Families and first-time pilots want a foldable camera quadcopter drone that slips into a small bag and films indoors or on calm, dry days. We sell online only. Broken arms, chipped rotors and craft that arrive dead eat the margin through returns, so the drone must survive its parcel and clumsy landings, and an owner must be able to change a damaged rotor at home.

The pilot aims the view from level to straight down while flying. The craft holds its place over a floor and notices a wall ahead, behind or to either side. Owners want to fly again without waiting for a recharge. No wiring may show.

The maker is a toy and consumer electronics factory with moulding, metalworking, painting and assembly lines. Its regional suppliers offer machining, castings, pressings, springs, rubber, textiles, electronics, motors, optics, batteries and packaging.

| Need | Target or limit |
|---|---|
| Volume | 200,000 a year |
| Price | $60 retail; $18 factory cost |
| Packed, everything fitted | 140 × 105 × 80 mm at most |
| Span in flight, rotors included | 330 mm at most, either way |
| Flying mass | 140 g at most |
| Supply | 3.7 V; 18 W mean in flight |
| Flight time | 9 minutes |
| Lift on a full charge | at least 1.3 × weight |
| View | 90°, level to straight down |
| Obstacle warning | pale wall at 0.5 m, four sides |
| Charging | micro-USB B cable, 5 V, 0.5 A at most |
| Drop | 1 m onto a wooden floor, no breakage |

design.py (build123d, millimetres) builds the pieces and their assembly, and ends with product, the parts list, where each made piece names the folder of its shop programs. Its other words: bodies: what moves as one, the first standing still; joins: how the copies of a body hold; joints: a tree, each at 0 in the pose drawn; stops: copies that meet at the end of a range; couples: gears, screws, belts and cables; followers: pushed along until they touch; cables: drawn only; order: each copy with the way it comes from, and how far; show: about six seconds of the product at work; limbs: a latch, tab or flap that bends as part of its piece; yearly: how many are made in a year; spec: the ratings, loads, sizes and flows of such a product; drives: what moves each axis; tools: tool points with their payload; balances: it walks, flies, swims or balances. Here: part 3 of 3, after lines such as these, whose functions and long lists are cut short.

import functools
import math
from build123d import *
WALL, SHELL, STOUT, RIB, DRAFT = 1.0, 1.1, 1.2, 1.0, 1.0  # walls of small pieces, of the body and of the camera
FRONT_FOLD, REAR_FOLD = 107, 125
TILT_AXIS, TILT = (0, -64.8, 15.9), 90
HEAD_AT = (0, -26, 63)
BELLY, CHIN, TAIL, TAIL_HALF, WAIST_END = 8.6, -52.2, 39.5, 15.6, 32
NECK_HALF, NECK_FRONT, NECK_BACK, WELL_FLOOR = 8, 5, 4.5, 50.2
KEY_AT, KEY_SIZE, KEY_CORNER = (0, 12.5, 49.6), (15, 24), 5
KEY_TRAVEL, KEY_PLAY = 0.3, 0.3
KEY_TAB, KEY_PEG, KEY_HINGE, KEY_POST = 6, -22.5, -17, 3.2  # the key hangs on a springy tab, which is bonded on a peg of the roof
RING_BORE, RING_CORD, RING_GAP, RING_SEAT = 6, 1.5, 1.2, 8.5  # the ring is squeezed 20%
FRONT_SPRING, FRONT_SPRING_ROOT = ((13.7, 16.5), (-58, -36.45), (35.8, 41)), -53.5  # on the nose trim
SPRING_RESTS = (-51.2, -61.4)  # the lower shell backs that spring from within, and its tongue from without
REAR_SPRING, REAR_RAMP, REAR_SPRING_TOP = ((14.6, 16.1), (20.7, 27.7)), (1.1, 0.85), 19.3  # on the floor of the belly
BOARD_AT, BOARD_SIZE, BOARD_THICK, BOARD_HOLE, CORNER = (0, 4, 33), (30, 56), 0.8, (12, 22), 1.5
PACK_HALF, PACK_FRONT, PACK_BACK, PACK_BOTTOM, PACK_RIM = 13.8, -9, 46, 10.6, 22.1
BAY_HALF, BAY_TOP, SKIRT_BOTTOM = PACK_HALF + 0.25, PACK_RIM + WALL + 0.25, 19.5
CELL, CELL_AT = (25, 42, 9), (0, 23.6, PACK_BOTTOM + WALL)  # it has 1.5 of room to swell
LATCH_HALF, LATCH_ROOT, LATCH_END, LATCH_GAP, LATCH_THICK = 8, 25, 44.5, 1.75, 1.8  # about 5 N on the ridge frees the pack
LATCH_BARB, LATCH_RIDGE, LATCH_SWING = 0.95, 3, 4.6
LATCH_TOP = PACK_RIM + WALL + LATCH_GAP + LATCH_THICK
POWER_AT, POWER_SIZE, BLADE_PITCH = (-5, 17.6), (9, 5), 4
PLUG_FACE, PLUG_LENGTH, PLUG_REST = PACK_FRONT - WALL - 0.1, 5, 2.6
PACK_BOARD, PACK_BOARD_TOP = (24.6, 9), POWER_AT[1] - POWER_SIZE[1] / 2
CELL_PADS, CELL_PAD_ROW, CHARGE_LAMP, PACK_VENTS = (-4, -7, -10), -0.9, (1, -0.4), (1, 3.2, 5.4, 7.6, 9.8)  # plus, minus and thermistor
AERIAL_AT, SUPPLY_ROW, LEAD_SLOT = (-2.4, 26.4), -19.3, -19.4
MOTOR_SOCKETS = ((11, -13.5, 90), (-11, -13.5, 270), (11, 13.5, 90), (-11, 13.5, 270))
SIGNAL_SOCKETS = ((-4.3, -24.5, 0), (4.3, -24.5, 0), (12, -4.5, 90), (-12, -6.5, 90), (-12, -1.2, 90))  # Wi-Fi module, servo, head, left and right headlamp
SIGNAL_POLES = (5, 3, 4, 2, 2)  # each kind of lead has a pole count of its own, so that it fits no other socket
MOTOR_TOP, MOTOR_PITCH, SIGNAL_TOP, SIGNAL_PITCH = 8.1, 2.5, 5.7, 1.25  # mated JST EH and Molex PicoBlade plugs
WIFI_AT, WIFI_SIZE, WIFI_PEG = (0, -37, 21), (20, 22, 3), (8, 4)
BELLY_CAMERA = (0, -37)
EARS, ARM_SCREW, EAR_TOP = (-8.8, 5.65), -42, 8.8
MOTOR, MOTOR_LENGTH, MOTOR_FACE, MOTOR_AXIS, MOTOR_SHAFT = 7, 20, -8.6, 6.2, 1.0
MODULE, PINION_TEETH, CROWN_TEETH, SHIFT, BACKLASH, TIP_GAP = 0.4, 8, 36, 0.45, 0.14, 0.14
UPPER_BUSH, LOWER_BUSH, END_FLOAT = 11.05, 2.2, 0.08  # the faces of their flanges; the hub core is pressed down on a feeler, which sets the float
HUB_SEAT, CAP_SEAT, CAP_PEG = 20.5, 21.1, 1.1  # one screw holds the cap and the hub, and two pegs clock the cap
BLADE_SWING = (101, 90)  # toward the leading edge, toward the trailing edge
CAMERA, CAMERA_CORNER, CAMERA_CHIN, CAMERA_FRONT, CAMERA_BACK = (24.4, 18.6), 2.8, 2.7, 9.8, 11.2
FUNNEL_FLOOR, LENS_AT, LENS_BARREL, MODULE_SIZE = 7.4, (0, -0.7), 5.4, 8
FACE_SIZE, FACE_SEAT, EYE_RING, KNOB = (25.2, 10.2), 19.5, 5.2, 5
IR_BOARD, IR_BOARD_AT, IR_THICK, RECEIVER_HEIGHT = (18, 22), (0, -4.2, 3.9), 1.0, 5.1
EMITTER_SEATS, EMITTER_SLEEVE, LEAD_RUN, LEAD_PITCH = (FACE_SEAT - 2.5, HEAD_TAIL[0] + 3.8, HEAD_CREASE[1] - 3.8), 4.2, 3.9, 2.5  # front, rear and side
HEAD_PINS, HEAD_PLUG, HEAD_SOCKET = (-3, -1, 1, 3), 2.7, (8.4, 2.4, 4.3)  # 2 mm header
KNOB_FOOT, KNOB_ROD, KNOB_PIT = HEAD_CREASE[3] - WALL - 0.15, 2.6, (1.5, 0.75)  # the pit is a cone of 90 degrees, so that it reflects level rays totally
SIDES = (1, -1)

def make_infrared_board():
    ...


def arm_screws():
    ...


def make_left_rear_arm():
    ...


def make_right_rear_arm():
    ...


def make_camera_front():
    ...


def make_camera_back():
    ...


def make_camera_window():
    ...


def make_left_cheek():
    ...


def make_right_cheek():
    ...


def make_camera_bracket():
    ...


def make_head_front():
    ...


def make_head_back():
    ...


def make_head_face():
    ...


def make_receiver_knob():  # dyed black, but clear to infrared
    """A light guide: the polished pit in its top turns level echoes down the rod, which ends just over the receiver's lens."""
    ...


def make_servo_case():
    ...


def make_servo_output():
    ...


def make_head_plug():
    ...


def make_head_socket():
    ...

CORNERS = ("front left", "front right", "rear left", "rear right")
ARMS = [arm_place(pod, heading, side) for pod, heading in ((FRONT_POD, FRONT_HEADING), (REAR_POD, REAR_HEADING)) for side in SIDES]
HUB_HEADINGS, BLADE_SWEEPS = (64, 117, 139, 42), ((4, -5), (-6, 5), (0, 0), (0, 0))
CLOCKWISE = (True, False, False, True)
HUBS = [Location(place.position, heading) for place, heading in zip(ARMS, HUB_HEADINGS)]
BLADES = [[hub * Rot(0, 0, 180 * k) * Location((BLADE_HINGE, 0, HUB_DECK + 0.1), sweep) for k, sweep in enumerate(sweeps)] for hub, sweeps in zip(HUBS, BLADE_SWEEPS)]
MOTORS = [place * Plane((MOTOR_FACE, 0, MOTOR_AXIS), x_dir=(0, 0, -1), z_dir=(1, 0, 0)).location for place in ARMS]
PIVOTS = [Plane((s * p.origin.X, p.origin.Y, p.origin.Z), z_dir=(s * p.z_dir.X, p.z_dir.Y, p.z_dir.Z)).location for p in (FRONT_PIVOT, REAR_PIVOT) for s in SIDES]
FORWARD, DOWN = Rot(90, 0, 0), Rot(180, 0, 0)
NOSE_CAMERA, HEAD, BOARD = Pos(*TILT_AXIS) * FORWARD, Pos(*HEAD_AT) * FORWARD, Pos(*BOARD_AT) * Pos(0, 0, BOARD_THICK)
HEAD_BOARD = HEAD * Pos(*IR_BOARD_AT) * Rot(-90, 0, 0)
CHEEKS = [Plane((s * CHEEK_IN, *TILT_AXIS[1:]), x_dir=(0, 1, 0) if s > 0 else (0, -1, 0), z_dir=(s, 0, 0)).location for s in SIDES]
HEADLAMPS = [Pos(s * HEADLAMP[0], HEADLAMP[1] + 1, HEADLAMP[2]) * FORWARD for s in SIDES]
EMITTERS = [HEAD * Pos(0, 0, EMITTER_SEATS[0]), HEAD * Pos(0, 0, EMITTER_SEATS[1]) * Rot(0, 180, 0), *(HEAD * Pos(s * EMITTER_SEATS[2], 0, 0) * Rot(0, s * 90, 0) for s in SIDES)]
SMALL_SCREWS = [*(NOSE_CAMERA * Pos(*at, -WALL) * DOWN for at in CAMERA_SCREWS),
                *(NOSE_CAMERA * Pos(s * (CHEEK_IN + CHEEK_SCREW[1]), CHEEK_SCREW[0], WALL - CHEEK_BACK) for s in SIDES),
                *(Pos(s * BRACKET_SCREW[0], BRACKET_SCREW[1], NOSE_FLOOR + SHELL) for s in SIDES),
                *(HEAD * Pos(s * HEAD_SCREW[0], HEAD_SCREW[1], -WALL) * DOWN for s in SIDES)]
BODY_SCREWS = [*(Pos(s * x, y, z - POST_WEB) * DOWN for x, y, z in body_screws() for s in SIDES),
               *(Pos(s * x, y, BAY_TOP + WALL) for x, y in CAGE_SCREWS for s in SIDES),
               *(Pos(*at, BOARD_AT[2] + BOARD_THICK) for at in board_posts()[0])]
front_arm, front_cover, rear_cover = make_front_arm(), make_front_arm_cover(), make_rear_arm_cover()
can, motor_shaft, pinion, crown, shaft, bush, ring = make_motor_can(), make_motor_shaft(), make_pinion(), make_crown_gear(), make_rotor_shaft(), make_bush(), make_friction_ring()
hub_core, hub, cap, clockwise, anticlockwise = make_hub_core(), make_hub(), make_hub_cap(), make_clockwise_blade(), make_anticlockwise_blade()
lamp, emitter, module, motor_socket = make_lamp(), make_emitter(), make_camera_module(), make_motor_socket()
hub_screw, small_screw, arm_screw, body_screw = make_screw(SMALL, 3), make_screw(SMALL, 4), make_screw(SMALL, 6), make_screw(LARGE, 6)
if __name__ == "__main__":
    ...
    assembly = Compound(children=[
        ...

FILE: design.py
        NOSE_CAMERA * make_camera_front(),  # Camera front-1
        NOSE_CAMERA * make_camera_back(),  # Camera back-1
        NOSE_CAMERA * Pos(0, 0, CAMERA_FRONT - WALL) * make_camera_window(),  # Camera window-1
        NOSE_CAMERA * make_servo_case(),  # Servo case-1
        NOSE_CAMERA * make_servo_output(),  # Servo output-1
        CHEEKS[0] * make_left_cheek(),  # Left cheek-1
        CHEEKS[1] * make_right_cheek(),  # Right cheek-1
        NOSE_CAMERA * make_camera_bracket(),  # Camera bracket-1
        HEAD * make_head_front(),  # Head front-1
        HEAD * make_head_back(),  # Head back-1
        HEAD * Pos(0, 0, FACE_SEAT) * make_head_face(),  # Head face-1
        HEAD * Pos(0, KNOB_FOOT, 0) * Rot(-90, 0, 0) * make_receiver_knob(),  # Receiver knob-1
        HEAD_BOARD * make_infrared_board(),  # Infrared board-1
        *[place * emitter for place in EMITTERS],  # Infrared emitter
        Pos(0, HEAD_AT[1] - HEAD_PLUG, HEAD_AT[2] + IR_BOARD_AT[1]) * make_head_plug(),  # Head plug-1
        Pos(0, HEAD_AT[1] - HEAD_PLUG, WELL_FLOOR) * make_head_socket(),  # Head socket-1
        *[place * front_arm for place in ARMS[:2]],  # Front arm
        ARMS[2] * make_left_rear_arm(),  # Left rear arm-1
        ARMS[3] * make_right_rear_arm(),  # Right rear arm-1
        *[place * front_cover for place in ARMS[:2]],  # Front arm cover
        *[place * rear_cover for place in ARMS[2:]],  # Rear arm cover
        *[place * Pos(0, 0, -RING_GAP / 2) * ring for place in PIVOTS],  # Friction ring
        *[place * can for place in MOTORS],  # Motor can
        *[place * motor_shaft for place in MOTORS],  # Motor shaft
        *[place * Pos(0, 0, 0.5) * pinion for place in MOTORS],  # Pinion
        *[place * crown for place in ARMS],  # Crown gear
        *[place * shaft for place in ARMS],  # Rotor shaft
        *[place * seat * bush for seat in (Pos(0, 0, UPPER_BUSH), Pos(0, 0, LOWER_BUSH) * DOWN) for place in ARMS],  # Bush
        *[place * hub_core for place in HUBS],  # Hub core
        *[place * hub for place in HUBS],  # Hub
        *[place * cap for place in HUBS],  # Hub cap
        *[place * clockwise for place in BLADES[0] + BLADES[3]],  # Clockwise blade
        *[place * anticlockwise for place in BLADES[1] + BLADES[2]],  # Anticlockwise blade
        *[place * Pos(0, 0, CAP_SEAT) * hub_screw for place in HUBS],  # Hub screw
        *[place * Pos(*at, 1.2) * DOWN * arm_screw for place in ARMS for at in arm_screws()],  # Arm screw
        *[place * small_screw for place in SMALL_SCREWS],  # Small screw
        *[place * body_screw for place in BODY_SCREWS],  # Body screw
    ])


# ---------------------------------------------------------------- product
def copies(name, *numbers):
    return [f"{name}-{n}" for n in numbers]


def point(place, x=0, y=0, z=0):
    return [round(v, 3) for v in (place * Pos(x, y, z)).position]


def way(place, x=0, y=0, z=0):
    return [round(v, 5) for v in (place * Pos(x, y, z)).position - place.position]


def made(name, material, finish):
    return {name: {"folder": name.lower().replace(" ", "_"), "material": material, "finish": finish}}


ARM_COPIES = ["Front arm-1", "Front arm-2", "Left rear arm-1", "Right rear arm-1"]
COVER_COPIES = copies("Front arm cover", 1, 2) + copies("Rear arm cover", 1, 2)
BLADE_COPIES = [copies("Clockwise blade", 1, 2), copies("Anticlockwise blade", 1, 2), copies("Anticlockwise blade", 3, 4), copies("Clockwise blade", 3, 4)]
SIGNAL_COPIES = ["Five-pole socket-1", "Three-pole socket-1", "Signal socket-1", *copies("Two-pole socket", 1, 2)]
SIGNAL_NAMES = [copy.rsplit("-", 1)[0] for copy in SIGNAL_COPIES]
BLACK, GREY, BLUE = "#2b2b2d plastic", "#48484b plastic", "#2fc4e8 plastic"
pieces = {}
for name in ("Lower shell", "Upper shell", "Battery cage", "Battery tray", "Battery lid", "Front arm", "Left rear arm", "Right rear arm", "Front arm cover", "Rear arm cover",
             "Camera front", "Camera back", "Left cheek", "Right cheek", "Camera bracket", "Head front", "Head back", "Head face"):
    pieces |= made(name, "ABS", BLACK)
for row in (("Nose trim", "ABS", "#626265 plastic"), ("Left headlight lens", "PC", BLUE), ("Right headlight lens", "PC", BLUE), ("Power key", "PC", BLUE), ("Receiver knob", "PC", BLACK),
            ("Camera window", "acrylic", "clear"), ("Hub core", "PA6", BLACK), ("Hub", "PA6", BLACK), ("Hub cap", "PA6", BLACK), ("Clockwise blade", "PP", GREY), ("Anticlockwise blade", "PP", GREY),
            ("Pinion", "PA6", "white plastic"), ("Crown gear", "acetal (POM)", "white plastic"), ("Rotor shaft", "stainless steel 304", "stainless steel"),
            ("Flight board", "FR4", "green plastic"), ("Infrared board", "FR4", "green plastic"), ("Pack board", "FR4", "green plastic"), ("Barometer pad", "foam", "dark grey plastic")):
    pieces |= made(*row)
MOTOR_NAME, SERVO_NAME, SWITCH_NAME = "coreless DC motor 720, 7 x 20, 3.7 V 5 W, 63000 rpm, 0.5 ohm, knurled 1 mm shaft, two clockwise and two anticlockwise", "nano servo 1.7 g with potentiometer, 3.7 V, 0.015 N m", "tact switch 4.2 x 3.2 x 2.5, 1.6 N, with return spring"
for name, bought, material, finish, grams in (
        ("Motor can", MOTOR_NAME, "steel", "nickel", 3.1), ("Motor shaft", MOTOR_NAME, "steel", "steel", 0.13),
        ("Servo case", SERVO_NAME, "PC", "black plastic", 1.6), ("Servo output", SERVO_NAME, "acetal (POM)", "white plastic", 0.1),
        ("Power switch", SWITCH_NAME, "PA6", "steel", 0.05), ("Switch plunger", SWITCH_NAME, "PA6", "black plastic", 0.01),
        ("Bush", "oiled sintered bronze bush 1.5 x 3 x 2.5, flange 4 x 0.4", "sintered bronze", "bronze", 0.1),
        ("Cell", "lithium polymer battery 902540, 3.7 V 0.85 Ah 25C, with protection board and thermistor", "aluminium", "aluminium", 20),
        ("Camera module", "camera module 8 x 8, 720p, 3.3 V 0.2 W, with ribbon", "PC", "#1d3f5c plastic", 0.35),
        ("Wi-Fi module", "Wi-Fi video module for two cameras, 3.7 V 1 W, with wire aerial", "FR4", "black plastic", 1.8),
        ("Battery plug", "two-pole blade plug with a keyed housing, 4 mm pitch, 10 A", "PA6", "black plastic", 0.4), ("Pack socket", "two-pole blade socket, 4 mm pitch, 10 A", "PA6", "black plastic", 0.4),
        ("Charge socket", "micro-USB B socket Amphenol 10118194, with four shell legs, 1 A", "steel", "nickel", 0.25),
        ("Motor socket", "JST EH header B2B-EH-A with its keyed plug, 2 poles, 3 A", "PA6", "white plastic", 0.2),
        *((name, f"Molex PicoBlade header 53047-0{poles}10 with its keyed plug, {poles} poles, 1 A", "PA6", "white plastic", 0.025 * poles) for name, poles in zip(SIGNAL_NAMES[:4], SIGNAL_POLES)),
        ("Infrared emitter", "LED 3 mm, 940 nm, 1.3 V 0.03 W, 0.2 A in pulses, in a black sleeve, with leads formed at a right angle", "acrylic", "#1596c4 plastic", 0.1),
        ("Head plug", "pin header connector, 4 brass contacts, 2 mm pitch, 1 A", "PA6", "black plastic", 0.12), ("Head socket", "socket connector, 4 sprung contacts, 2 mm pitch, 1 A", "PA6", "black plastic", 0.12)):
    pieces[name] = {"bought": bought, "material": material, "finish": finish, "grams": grams}
pieces |= {"Headlamp": {"bought": "LED 3", "finish": BLUE}, "Friction ring": {"bought": "ORING 6x1.5"},
           "Hub screw": {"bought": "TAPPING 1.2x3"}, "Small screw": {"bought": "TAPPING 1.2x4"}, "Arm screw": {"bought": "TAPPING 1.2x6"}, "Body screw": {"bought": "TAPPING 1.4x6"}}

UP, BELOW, AHEAD, BEHIND = [0, 0, 1], [0, 0, -1], [0, -1, 0], [0, 1, 0]


def put(names, origin=None, travel=20):
    names = [names] if isinstance(names, str) else names
    return {"put": names, "from": origin, "travel": travel} if origin else {"put": names}


def group(name, steps, origin, travel):
    """Steps built aside, and the step that brings them in."""
    return [{"group": name, "steps": steps}, put("@" + name, origin, travel)]


def lead(d, colour, *runs):
    """A wire through runs of (body, points); it heads from each point's neighbour to the next."""
    spots = [(body, Vector(*p)) for body, points in runs for p in points]
    heads = [(spots[min(k + 1, len(spots) - 1)][1] - spots[max(k - 1, 0)][1]).normalized() for k in range(len(spots))]
    return {"d": d, "finish": f"{colour} plastic", "through": [[body, [round(v, 2) for v in p], [round(v, 3) for v in h]] for (body, p), h in zip(spots, heads)]}


def socket_top(socket, high, shift=0):
    return point(BOARD * Location((*socket[:2], 0), socket[2]), shift, 0, high)


def signal_pin(n, pin):
    """Where the wire to that pin, counted from 0, leaves the plug in signal socket n."""
    return socket_top(SIGNAL_SOCKETS[n], SIGNAL_TOP, SIGNAL_PITCH * (pin - (SIGNAL_POLES[n] - 1) / 2))


def stowed(k):
    """The rotor of corner k turned square to its arm, with its blades laid along the arm."""
    side, heading = SIDES[k % 2], ARMS[k].orientation.Z
    turn = (heading - HUB_HEADINGS[k]) % 180 - 90 + side * (STOW_SPLAY if k < 2 else -STOW_SPLAY)
    pose = {f"{CORNERS[k]} rotor": round(turn, 1)}
    for n, sweep in enumerate(BLADE_SWEEPS[k]):
        across = math.copysign(1, math.sin(math.radians(HUB_HEADINGS[k] + turn + 180 * n - heading)))
        inner = across * side * (1 if k < 2 else -1) > 0
        pose[f"{CORNERS[k]} blade {n + 1}"] = across * STOW[inner] - sweep
    return pose


DETENT_SWINGS = (2.6, 3.6)
STOW, STOW_SPLAY = (90, 88), 8  # swing of the outer and the inner blade, and how far they point away from the body
bodies = {"airframe": ["Lower shell-1"], "camera": ["Camera front-1", "Camera back-1", "Camera window-1", "Camera module-1", "Servo case-1", *copies("Small screw", 1, 2)],
          "battery": ["Battery tray-1", "Battery lid-1", "Cell-1", "Pack board-1", "Pack socket-1", "Charge socket-1"],
          "plunger": ["Switch plunger-1"]}
joints, stops, couples, drives, arm_steps, rotor_steps = [], [], [], [], [], []
joins = [["Left headlight lens-1", "Nose trim-1", "glue"], ["Right headlight lens-1", "Nose trim-1", "glue"], ["Headlamp-1", "Left headlight lens-1", "glue"], ["Headlamp-2", "Right headlight lens-1", "glue"],
         ["Battery lid-1", "Battery tray-1", "weld"], ["Cell-1", "Battery tray-1", "glue"],  # the weld is ultrasonic, and the cell lies on double-sided tape
         ["Pack socket-1", "Pack board-1", "solder"], ["Charge socket-1", "Pack board-1", "solder"],
         *([n, "Flight board-1", "solder"] for n in ("Power switch-1", *copies("Motor socket", 1, 2, 3, 4), *SIGNAL_COPIES)), ["Barometer pad-1", "Flight board-1", "glue"],
         ["Wi-Fi module-1", "Lower shell-1", "glue"], ["Camera module-2", "Lower shell-1", "glue"], ["Camera module-1", "Camera front-1", "glue"], ["Camera window-1", "Camera front-1", "glue"],
         ["Servo case-1", "Camera back-1", "glue"], ["Servo output-1", "Left cheek-1", "press"], ["Power key-1", "Upper shell-1", "glue"],
         ["Head face-1", "Head front-1", "glue"], ["Receiver knob-1", "Head front-1", "glue"], *([n, "Infrared board-1", "solder"] for n in ("Head plug-1", *copies("Infrared emitter", 1, 2, 3, 4))),
         ["Head socket-1", "Upper shell-1", "glue"], ["Head front-1", "Upper shell-1", "snap"]]

# Supply: one rail of 3.7 V from the cell, 4.6 A in hover and 9.4 A at the peak, through the blade plug to the flight board, whose regulator gives 3.3 V, 0.1 A for the logic.
# The plug's leads are soldered to the board before either is fitted; they are long enough to lay the board aside while the cage is screwed down.
# Charging: 5 V, 0.27 A from the micro-USB socket through the charger on the pack board, which reads the cell's thermistor, has a timer and lights a lamp until the cell is full.
# Motors: 1.35 A each in hover, which leaves 1.1 W of heat, and 2.2 A at the peak, from Q1 to Q4 through the motor sockets J2 to J5 and a pair of 28 AWG leads in each arm, looped for the fold.
# Seen from its shaft, a motor with red and blue leads turns clockwise, and one with white and black leads anticlockwise. The crown gear reverses that, so the clockwise rotors, front left and rear right, take the white and black ones.
# The red or white lead of each goes to pin 1, the cell's plus. The controller reads each motor's current through a shunt and its amplifier, U6 to U9, at 0.4 V an ampere, and cuts all gates when one stays over 3 A for 0.1 s. No brake, encoder or stop button.
# Wi-Fi module: 3.7 V, 0.3 A and a serial line from J6 (5 poles, the last one empty); both cameras hang on it by ribbons. Servo: 3.7 V, 0.2 A and its pulse from J7 (3 poles).
# Head: 3.3 V, 0.05 A (0.15 A in its emitters' pulses), scan and echo from J8 (4 poles) through the roof socket, pin to pin. Headlamps: about 15 mA each from pin 1 of J9 and J10 (2 poles, wired alike), switched by Q5.
cables = []
for k, (corner, place, n) in enumerate(zip(CORNERS, ARMS, (1, 2, 3, 4))):
    side, rear = SIDES[k % 2], k > 1
    screws = copies("Arm screw", 3 * n - 2, 3 * n - 1, 3 * n)
    bodies |= {f"{corner} arm": [ARM_COPIES[k], COVER_COPIES[k], f"Motor can-{n}", *copies("Bush", n, n + 4), *screws], f"{corner} armature": [f"Motor shaft-{n}", f"Pinion-{n}"],
               f"{corner} spindle": [f"Rotor shaft-{n}", f"Crown gear-{n}", f"Hub core-{n}", f"Hub-{n}", f"Hub cap-{n}", f"Hub screw-{n}"]}
    joins += [[f"Bush-{n}", ARM_COPIES[k], "press"], [f"Bush-{n + 4}", COVER_COPIES[k], "press"], [f"Pinion-{n}", f"Motor shaft-{n}", "press"],
              [f"Crown gear-{n}", f"Rotor shaft-{n}", "press"], [f"Hub core-{n}", f"Rotor shaft-{n}", "press"]]
    fold = REAR_FOLD if rear else FRONT_FOLD
    first = stowed(k) if rear else stowed(k + 2) | {f"{CORNERS[k + 2]} fold": REAR_FOLD} | stowed(k)
    joints += [{"name": f"{corner} fold", "type": "hinge", "on": "airframe", "moves": f"{corner} arm", "at": point(PIVOTS[k]), "axis": way(PIVOTS[k], z=-side if rear else side),
                "range": [0, fold], "after": first, "lifted": True, "holds_by": [f"Friction ring-{n}", ARM_COPIES[k]]},
               {"name": f"{corner} rotor", "type": "hinge", "on": f"{corner} arm", "moves": f"{corner} spindle", "at": point(place, z=MOTOR_AXIS), "axis": UP},
               {"name": f"{corner} motor", "type": "hinge", "on": f"{corner} arm", "moves": f"{corner} armature", "at": point(MOTORS[k]), "axis": way(MOTORS[k], z=1)}]
    stops += [{"joint": f"{corner} fold", "at": at, "between": [ARM_COPIES[k], "Lower shell-1"]} for at in (0, fold)]
    for b, (blade, sweep) in enumerate(zip(BLADE_COPIES[k], BLADE_SWEEPS[k])):
        name, (ahead, back) = f"{corner} blade {b + 1}", BLADE_SWING[::-1] if CLOCKWISE[k] else BLADE_SWING
        bodies[name] = [blade]
        # nothing holds a blade at rest; in flight its own spin flings it straight
        joints.append({"name": name, "type": "hinge", "on": f"{corner} spindle", "moves": name, "at": point(BLADES[k][b]), "axis": UP, "range": [-back - sweep, ahead - sweep], "holds_by": "load"})
        stops += [{"joint": name, "at": at, "between": [blade, f"Hub-{n}"]} for at in joints[-1]["range"]]
    couples.append({"follows": f"{corner} motor", "drive": f"{corner} rotor", "ratio": -CROWN_TEETH / PINION_TEETH, "between": [f"Pinion-{n}", f"Crown gear-{n}"]})
    # a rotor hovers at about 6900 rpm and 2.75 mN m; the four give about 1.8 N at 8800 rpm on a charged cell, 1.5 times the weight with its wires, and 1.25 times at half charge
    drives.append({"joint": f"{corner} rotor", "by": [f"Motor can-{n}", f"Motor shaft-{n}"], "rated": 0.003, "peak": 0.0045, "speed": 53000})
    arm_steps += group(f"{corner} arm", [
        put(ARM_COPIES[k]), put(f"Bush-{n}", BELOW),
        *group(f"{corner} motor", [put([f"Motor can-{n}", f"Motor shaft-{n}"]), put(f"Pinion-{n}", way(MOTORS[k], z=1), 6)], BELOW, 15),
        *group(f"{corner} gear", [put(f"Rotor shaft-{n}"), put(f"Crown gear-{n}", BELOW, 12)], BELOW, 25), put(f"Hub core-{n}", UP, 10),
        *group(f"{corner} cover", [put(COVER_COPIES[k]), put(f"Bush-{n + 4}", UP, 10)], BELOW, 12), put(screws, BELOW, 10)], way(PIVOTS[k], z=1), 50)
    rotor_steps += [put(f"Hub-{n}", UP, 8), put(BLADE_COPIES[k], UP, 8), put(f"Hub cap-{n}", UP, 8), put(f"Hub screw-{n}", UP, 8)]
    for pole, colour in zip(SIDES, ("white", "black") if CLOCKWISE[k] else ("red", "blue")):
        e, tail = 0.38 * pole, MOTOR_FACE - MOTOR_LENGTH
        if rear:
            in_arm = [(tail, 0, MOTOR_AXIS + 3 * e), (-34, 1.2, 6.8 + e), (ARM_SCREW, 2.6, 7.4 + e), (-51, 0.6, 7.6 + e), (-60, 0, 7 + e), (-64.6, -0.1, 5.8 + e), (-67.4, -0.6, 3.6 + e)]
            in_body = [(22.3, 27.6, 13.4 + e), (19.2, 28, 14 + e), (17.6, 28 + e, 17.4), (17, 26.6 + e, 22), (16.6, 22.4 + e, 26), (16.6, 24.6 + e, 30.4), (16.4, 28.8 + e, 33.6), (16, 28.6 + e, 39),
                       (14.4, 25 + e, 43.6), (12.6, 21.4 + 2 * e, 45.8), (11.4, 18.4 + 3 * e, 44.6)]
        else:
            in_arm = [(tail, 0, MOTOR_AXIS + 3 * e), (-34, -1.2, 6.8 + e), (ARM_SCREW, -2.6, 7.4 + e), (-53, -0.4 + e, 7.4 + e), (-60, 0.4 + e, 7), (-63, 0.3 + e, 6.2), (-65.2 - e, -1.2 + e, 5.1), (-66.9 - 0.7 * e, -3.9 + 0.7 * e, 4.95)]
            in_body = [(22.8, -44.95 + e, 34.7), (19.6, -45.4 + e, 34.8), (15, -46.6 + e, 34.9), (12 + e, -45 + e, 34.2), (11.8 + e, -41.5, 30.5), (12.2 + e, -36.5, 27.5), (12.8 + e, -31, 29),
                       (13.2 + e, -28.5, 35), (13.4 + e, -26, 41), (13.2 + e, -21, 43.6 + e), (11.8, -14 + 3 * e, 44.8 + e)]
        cables.append(lead(0.7, colour, (f"{corner} arm", [point(place, x, side * y, z) for x, y, z in in_arm]),
                           ("airframe", [*((side * x, y, z) for x, y, z in in_body), socket_top(MOTOR_SOCKETS[k], MOTOR_TOP, -pole * MOTOR_PITCH / 2)])))

x, z = POWER_AT
for pad, colour, d in zip(CELL_PADS, ("red", "black", "white"), (1.2, 1.2, 0.6)):
    cables.append(lead(d, colour, ("battery", [(pad, CELL_PAD_ROW, PACK_BOARD_TOP), (pad, CELL_PAD_ROW + 0.9, PACK_BOARD_TOP + 2.6), (pad, CELL_AT[1] - CELL[1] / 2, PACK_BOARD_TOP + 3.9)])))
for pole, colour in zip(SIDES, ("red", "black")):
    e = pole * BLADE_PITCH / 2
    cables.append(lead(1.2, colour, ("airframe", [(x + e, PLUG_FACE - PLUG_LENGTH, z), (x + e, -18, z + 0.8), (x + e, LEAD_SLOT - 1, z + 3.6), (x + e, LEAD_SLOT, BAY_TOP + 1), (x + e, -15, 26), (x + e, -7, 26),
                                                  (x + e, -3.6, 27.6), (x + e, -6.4, 29.8), (x + e, -12.6, 30.2), (x + e, BOARD_AT[1] + SUPPLY_ROW, BOARD_AT[2])])))
    for n, (s, lamp_place) in enumerate(zip(SIDES, HEADLAMPS), 3):
        run = [(s * 18, -57.6, 42 + 0.3 * s * pole), (s * 11, -48, 42.4), (0.6 * s - 8, -28, 43), (0.6 * s - 7.2, BOARD_AT[1] + SIGNAL_SOCKETS[n][1] - 6, 43.5)]
        cables.append(lead(0.5, colour, ("airframe", [point(lamp_place, pole * LEAD_PITCH / 2, 0, -4), *((a + 0.3 * pole, b, c) for a, b, c in run), signal_pin(n, SIDES.index(pole))])))
wifi_front, wifi_back = WIFI_AT[1] - WIFI_SIZE[1] / 2, WIFI_AT[1] + WIFI_SIZE[1] / 2
cables += [
    lead(0.3, "orange", ("camera", [point(NOSE_CAMERA, *p) for p in ((-2, -4.4, 3.9), (-2, -5.6, 0), (-2, -6, -6), (-2, -5.6, -10.8))]),
         ("airframe", [(-2, -50.4, 13.5), (-2, -49.4, 16.5), (-2, -50.2, 19.6), (-2, wifi_front, WIFI_AT[2] + 0.4)])),
    lead(0.3, "orange", ("airframe", [(0, BELLY_CAMERA[1] + 3, BELLY + SHELL + 3.7), (0, -29, 15.5), (0, wifi_back + 1.2, 18.5), (0, wifi_back, WIFI_AT[2] + 0.4)])),
    # the quarter-wave aerials of the Wi-Fi module and of the receiver
    lead(0.6, "grey", ("airframe", [(8, -40, WIFI_AT[2] + 0.8), (9, -41, 27), (9.5, -45, 35), (7, -53, 39), (1.5, -58.5, 40)])),
    lead(0.6, "white", ("airframe", [point(BOARD, *AERIAL_AT), (-2.8, 31, 37), (-6, 32.5, 40), (-10, 29.6, 44), (-12, 23, 46.6), (-12, 14.6, 47.4)]))]
for k, (colour, to_head) in enumerate(zip(("red", "black", "yellow", "green"), ("red", "green", "yellow", "black"))):
    e = 0.55 * (k - 1.5)
    cables += [lead(0.5, colour, ("airframe", [(-6 + 2 * e, wifi_back - 2, WIFI_AT[2] + 0.8), (-6 + e, -28.2, 30), (-5 + e, -27.2, 38.5), (-4.3 + e, -24, 41.6), signal_pin(0, k)])),
               lead(0.5, to_head, ("airframe", [(HEAD_PINS[k], HEAD_AT[1] - HEAD_PLUG, WELL_FLOOR - HEAD_SOCKET[2]), (HEAD_PINS[k], -28.4, 44.6), (HEAD_PINS[k], -27, 43.3),
                                               (HEAD_PINS[k] + 0.5, -23.6, 43), (5 + e, -14, 45), (7.6 + e, -4, 45), signal_pin(2, k)]))]
    if k < 3:
        cables.append(lead(0.5, colour, ("camera", [point(NOSE_CAMERA, 1.8 + e, y, z) for y, z in ((-3.1, -2), (-5.2, -4), (-6.2, -7), (-5.9, -10.8))]),
                           ("airframe", [(1.8 + e, -50.4, 13.4), (2 + e, -49.2, 16.6), (3 + e, -49.8, 21), (4 + e, -47, 28), (4.3 + e, -34, 38), (4.3 + e, -25, 41.6), signal_pin(1, k)])))

joints += [{"name": "camera tilt", "type": "hinge", "on": "airframe", "moves": "camera", "at": list(TILT_AXIS), "axis": [1, 0, 0], "range": [0, TILT]},
           {"name": "battery slide", "type": "slide", "on": "airframe", "moves": "battery", "at": [0, PACK_FRONT, POWER_AT[1]], "axis": BEHIND, "range": [0, TAIL - PACK_FRONT + 6], "comes_out": True,
            "after": {"battery latch": LATCH_SWING}, "holds_by": ["Battery lid-1", "Upper shell-1"]},
           {"name": "switch", "type": "slide", "on": "airframe", "moves": "plunger", "at": list(KEY_AT), "axis": BELOW, "range": [0, KEY_TRAVEL], "holds_by": ["Switch plunger-1", "Power switch-1"]}]
stops.append({"joint": "battery slide", "at": 0, "between": ["Battery lid-1", "Battery cage-1"]})
KEY_SWING = round(math.degrees(KEY_TRAVEL / (-KEY_HINGE + 1)), 2)
limbs = [{"name": "battery latch", "of": "Battery lid-1", "box": [[-LATCH_HALF - 0.5, LATCH_ROOT, PACK_RIM + WALL + 1], [LATCH_HALF + 0.5, PACK_BACK, LATCH_TOP + LATCH_RIDGE + 1]],
          "at": [0, LATCH_ROOT, LATCH_TOP - LATCH_THICK / 2], "axis": [-1, 0, 0], "range": [0, LATCH_SWING]},
         {"name": "power key", "of": "Power key-1", "box": [[-KEY_SIZE[0], KEY_HINGE, -20], [KEY_SIZE[0], KEY_SIZE[1], 10]], "at": point(Pos(*KEY_AT), 0, KEY_HINGE, -WALL / 2), "axis": [-1, 0, 0], "range": [0, KEY_SWING]}]
followers = [{"joint": "switch", "between": ["Switch plunger-1", "power key"], "toward": -1}]
for k, corner in enumerate(CORNERS):
    side, rear = SIDES[k % 2], k > 1
    if rear:
        (back, face), (front, end) = REAR_SPRING
        of, root, axis = "Lower shell-1", ((front + end) / 2, BELLY + SHELL), [0, -side, 0]
        box = ((back - 0.3, face + 0.4), (front - 0.4, end + 0.4), (root[1] + 0.2, REAR_SPRING_TOP + 0.5))
    else:
        (back, face), (_, end), (low, high) = FRONT_SPRING
        of, root, axis = "Nose trim-1", (FRONT_SPRING_ROOT, (low + high) / 2), [0, 0, side]
        box = ((back - 0.5, face + 1.6), (SPRING_RESTS[0] + 0.1, end + 0.5), (low - 0.5, high + 0.5))
    limbs.append({"name": f"{corner} detent", "of": of, "box": [list(v) for v in zip(sorted(side * x for x in box[0]), *box[1:])], "at": [side * (back + face) / 2, *root], "axis": axis, "range": [0, DETENT_SWINGS[rear]]})
    followers.append({"joint": f"{corner} detent", "between": [f"{corner} detent", ARM_COPIES[k]], "toward": -1})
drives.append({"joint": "camera tilt", "by": ["Servo output-1", "Servo case-1"], "rated": 0.008, "peak": 0.015, "speed": 45})
order = [
    put("Lower shell-1"),
    *group("camera unit", [
        put("Camera front-1"), put("Camera module-1", BEHIND, 12), put("Camera window-1", AHEAD, 5),
        *group("camera back", [put("Camera back-1"), put(["Servo case-1", "Servo output-1"], AHEAD, 16)], BEHIND, 10), put(copies("Small screw", 1, 2), BEHIND, 16),
        put("Left cheek-1", [1, 0, 0], 10), put("Right cheek-1", [-1, 0, 0], 10), put("Camera bracket-1", BEHIND, 8), put(copies("Small screw", 3, 4), AHEAD, 26)], BELOW, 40),
    put(copies("Small screw", 5, 6), UP), put("Camera module-2", UP, 40), put("Wi-Fi module-1", UP, 30),
    put("Battery plug-1", UP, 30), put("Battery cage-1", UP, 35), put(copies("Body screw", 7, 8, 9, 10), UP, 25),
    *group("flight board", [put("Flight board-1"), put(["Power switch-1", "Switch plunger-1"], UP, 5), put([*copies("Motor socket", 1, 2, 3, 4), *SIGNAL_COPIES, "Barometer pad-1"], UP, 10)], UP, 15),
    put(copies("Body screw", 11, 12), UP), *(put(f"Friction ring-{n}", way(pivot, z=1), 30) for n, pivot in enumerate(PIVOTS, 1)), *arm_steps,
    *group("nose", [put("Nose trim-1"), put(["Left headlight lens-1", "Right headlight lens-1"], BEHIND, 30), put(copies("Headlamp", 1, 2), BEHIND)], UP, 15),
    *group("canopy", [put("Upper shell-1"), put("Power key-1", BELOW, 40), put("Head socket-1", UP, 10)], UP, 35), put(copies("Body screw", 1, 2, 3, 4, 5, 6), BELOW, 35), *rotor_steps,
    *group("head", [
        put("Head front-1"), put("Head face-1", AHEAD, 12),
        *group("infrared board", [put("Infrared board-1"), put(copies("Infrared emitter", 1, 2, 3, 4), UP, 6), put("Head plug-1", BELOW, 6)], BEHIND, 25),
        put("Receiver knob-1", BEHIND, 5), put("Head back-1", BEHIND, 14), put(copies("Small screw", 7, 8), BEHIND)], UP, 12),
    *group("pack", [put("Battery tray-1"), put("Cell-1", UP, 15), *group("pack board", [put("Pack board-1"), put(["Pack socket-1", "Charge socket-1"], UP, 5)], UP, 12), put("Battery lid-1", UP, 8)], BEHIND, 60)]


def spin(turns):
    return {f"{corner} rotor": (-360 if clockwise else 360) * turns for corner, clockwise in zip(CORNERS, CLOCKWISE)}


parked = {name: value + spin(8).get(name, 0) for k in range(4) for name, value in stowed(k).items()}
product = {
    "name": "Folding camera quadcopter drone", "yearly": 200000, "balances": True,
    "pieces": pieces, "bodies": bodies, "joins": joins, "joints": joints, "stops": stops, "couples": couples, "drives": drives, "cables": cables, "order": order,
    "limbs": limbs, "followers": followers,
    "tools": [{"on": "Camera module-1", "at": point(NOSE_CAMERA, *LENS_AT, FUNNEL_FLOOR + 1), "payload_kg": 0}],
    "show": [{"move": {"power key": KEY_SWING}, "seconds": 0.2}, {"light": True, "seconds": 0.2},
             {"move": spin(4) | {"camera tilt": TILT, "power key": 0}, "seconds": 2, "steady": True}, {"move": spin(8) | {"camera tilt": 0}, "seconds": 2, "steady": True},
             {"move": parked, "seconds": 0.6}, {"move": {f"{corner} fold": REAR_FOLD for corner in CORNERS[2:]}, "seconds": 0.8},
             {"move": {f"{corner} fold": FRONT_FOLD for corner in CORNERS[:2]}, "seconds": 0.8}],
    "spec": {"grams": 110, "volts": 3.7, "watts": 18, "run_hours": 0.15},
}
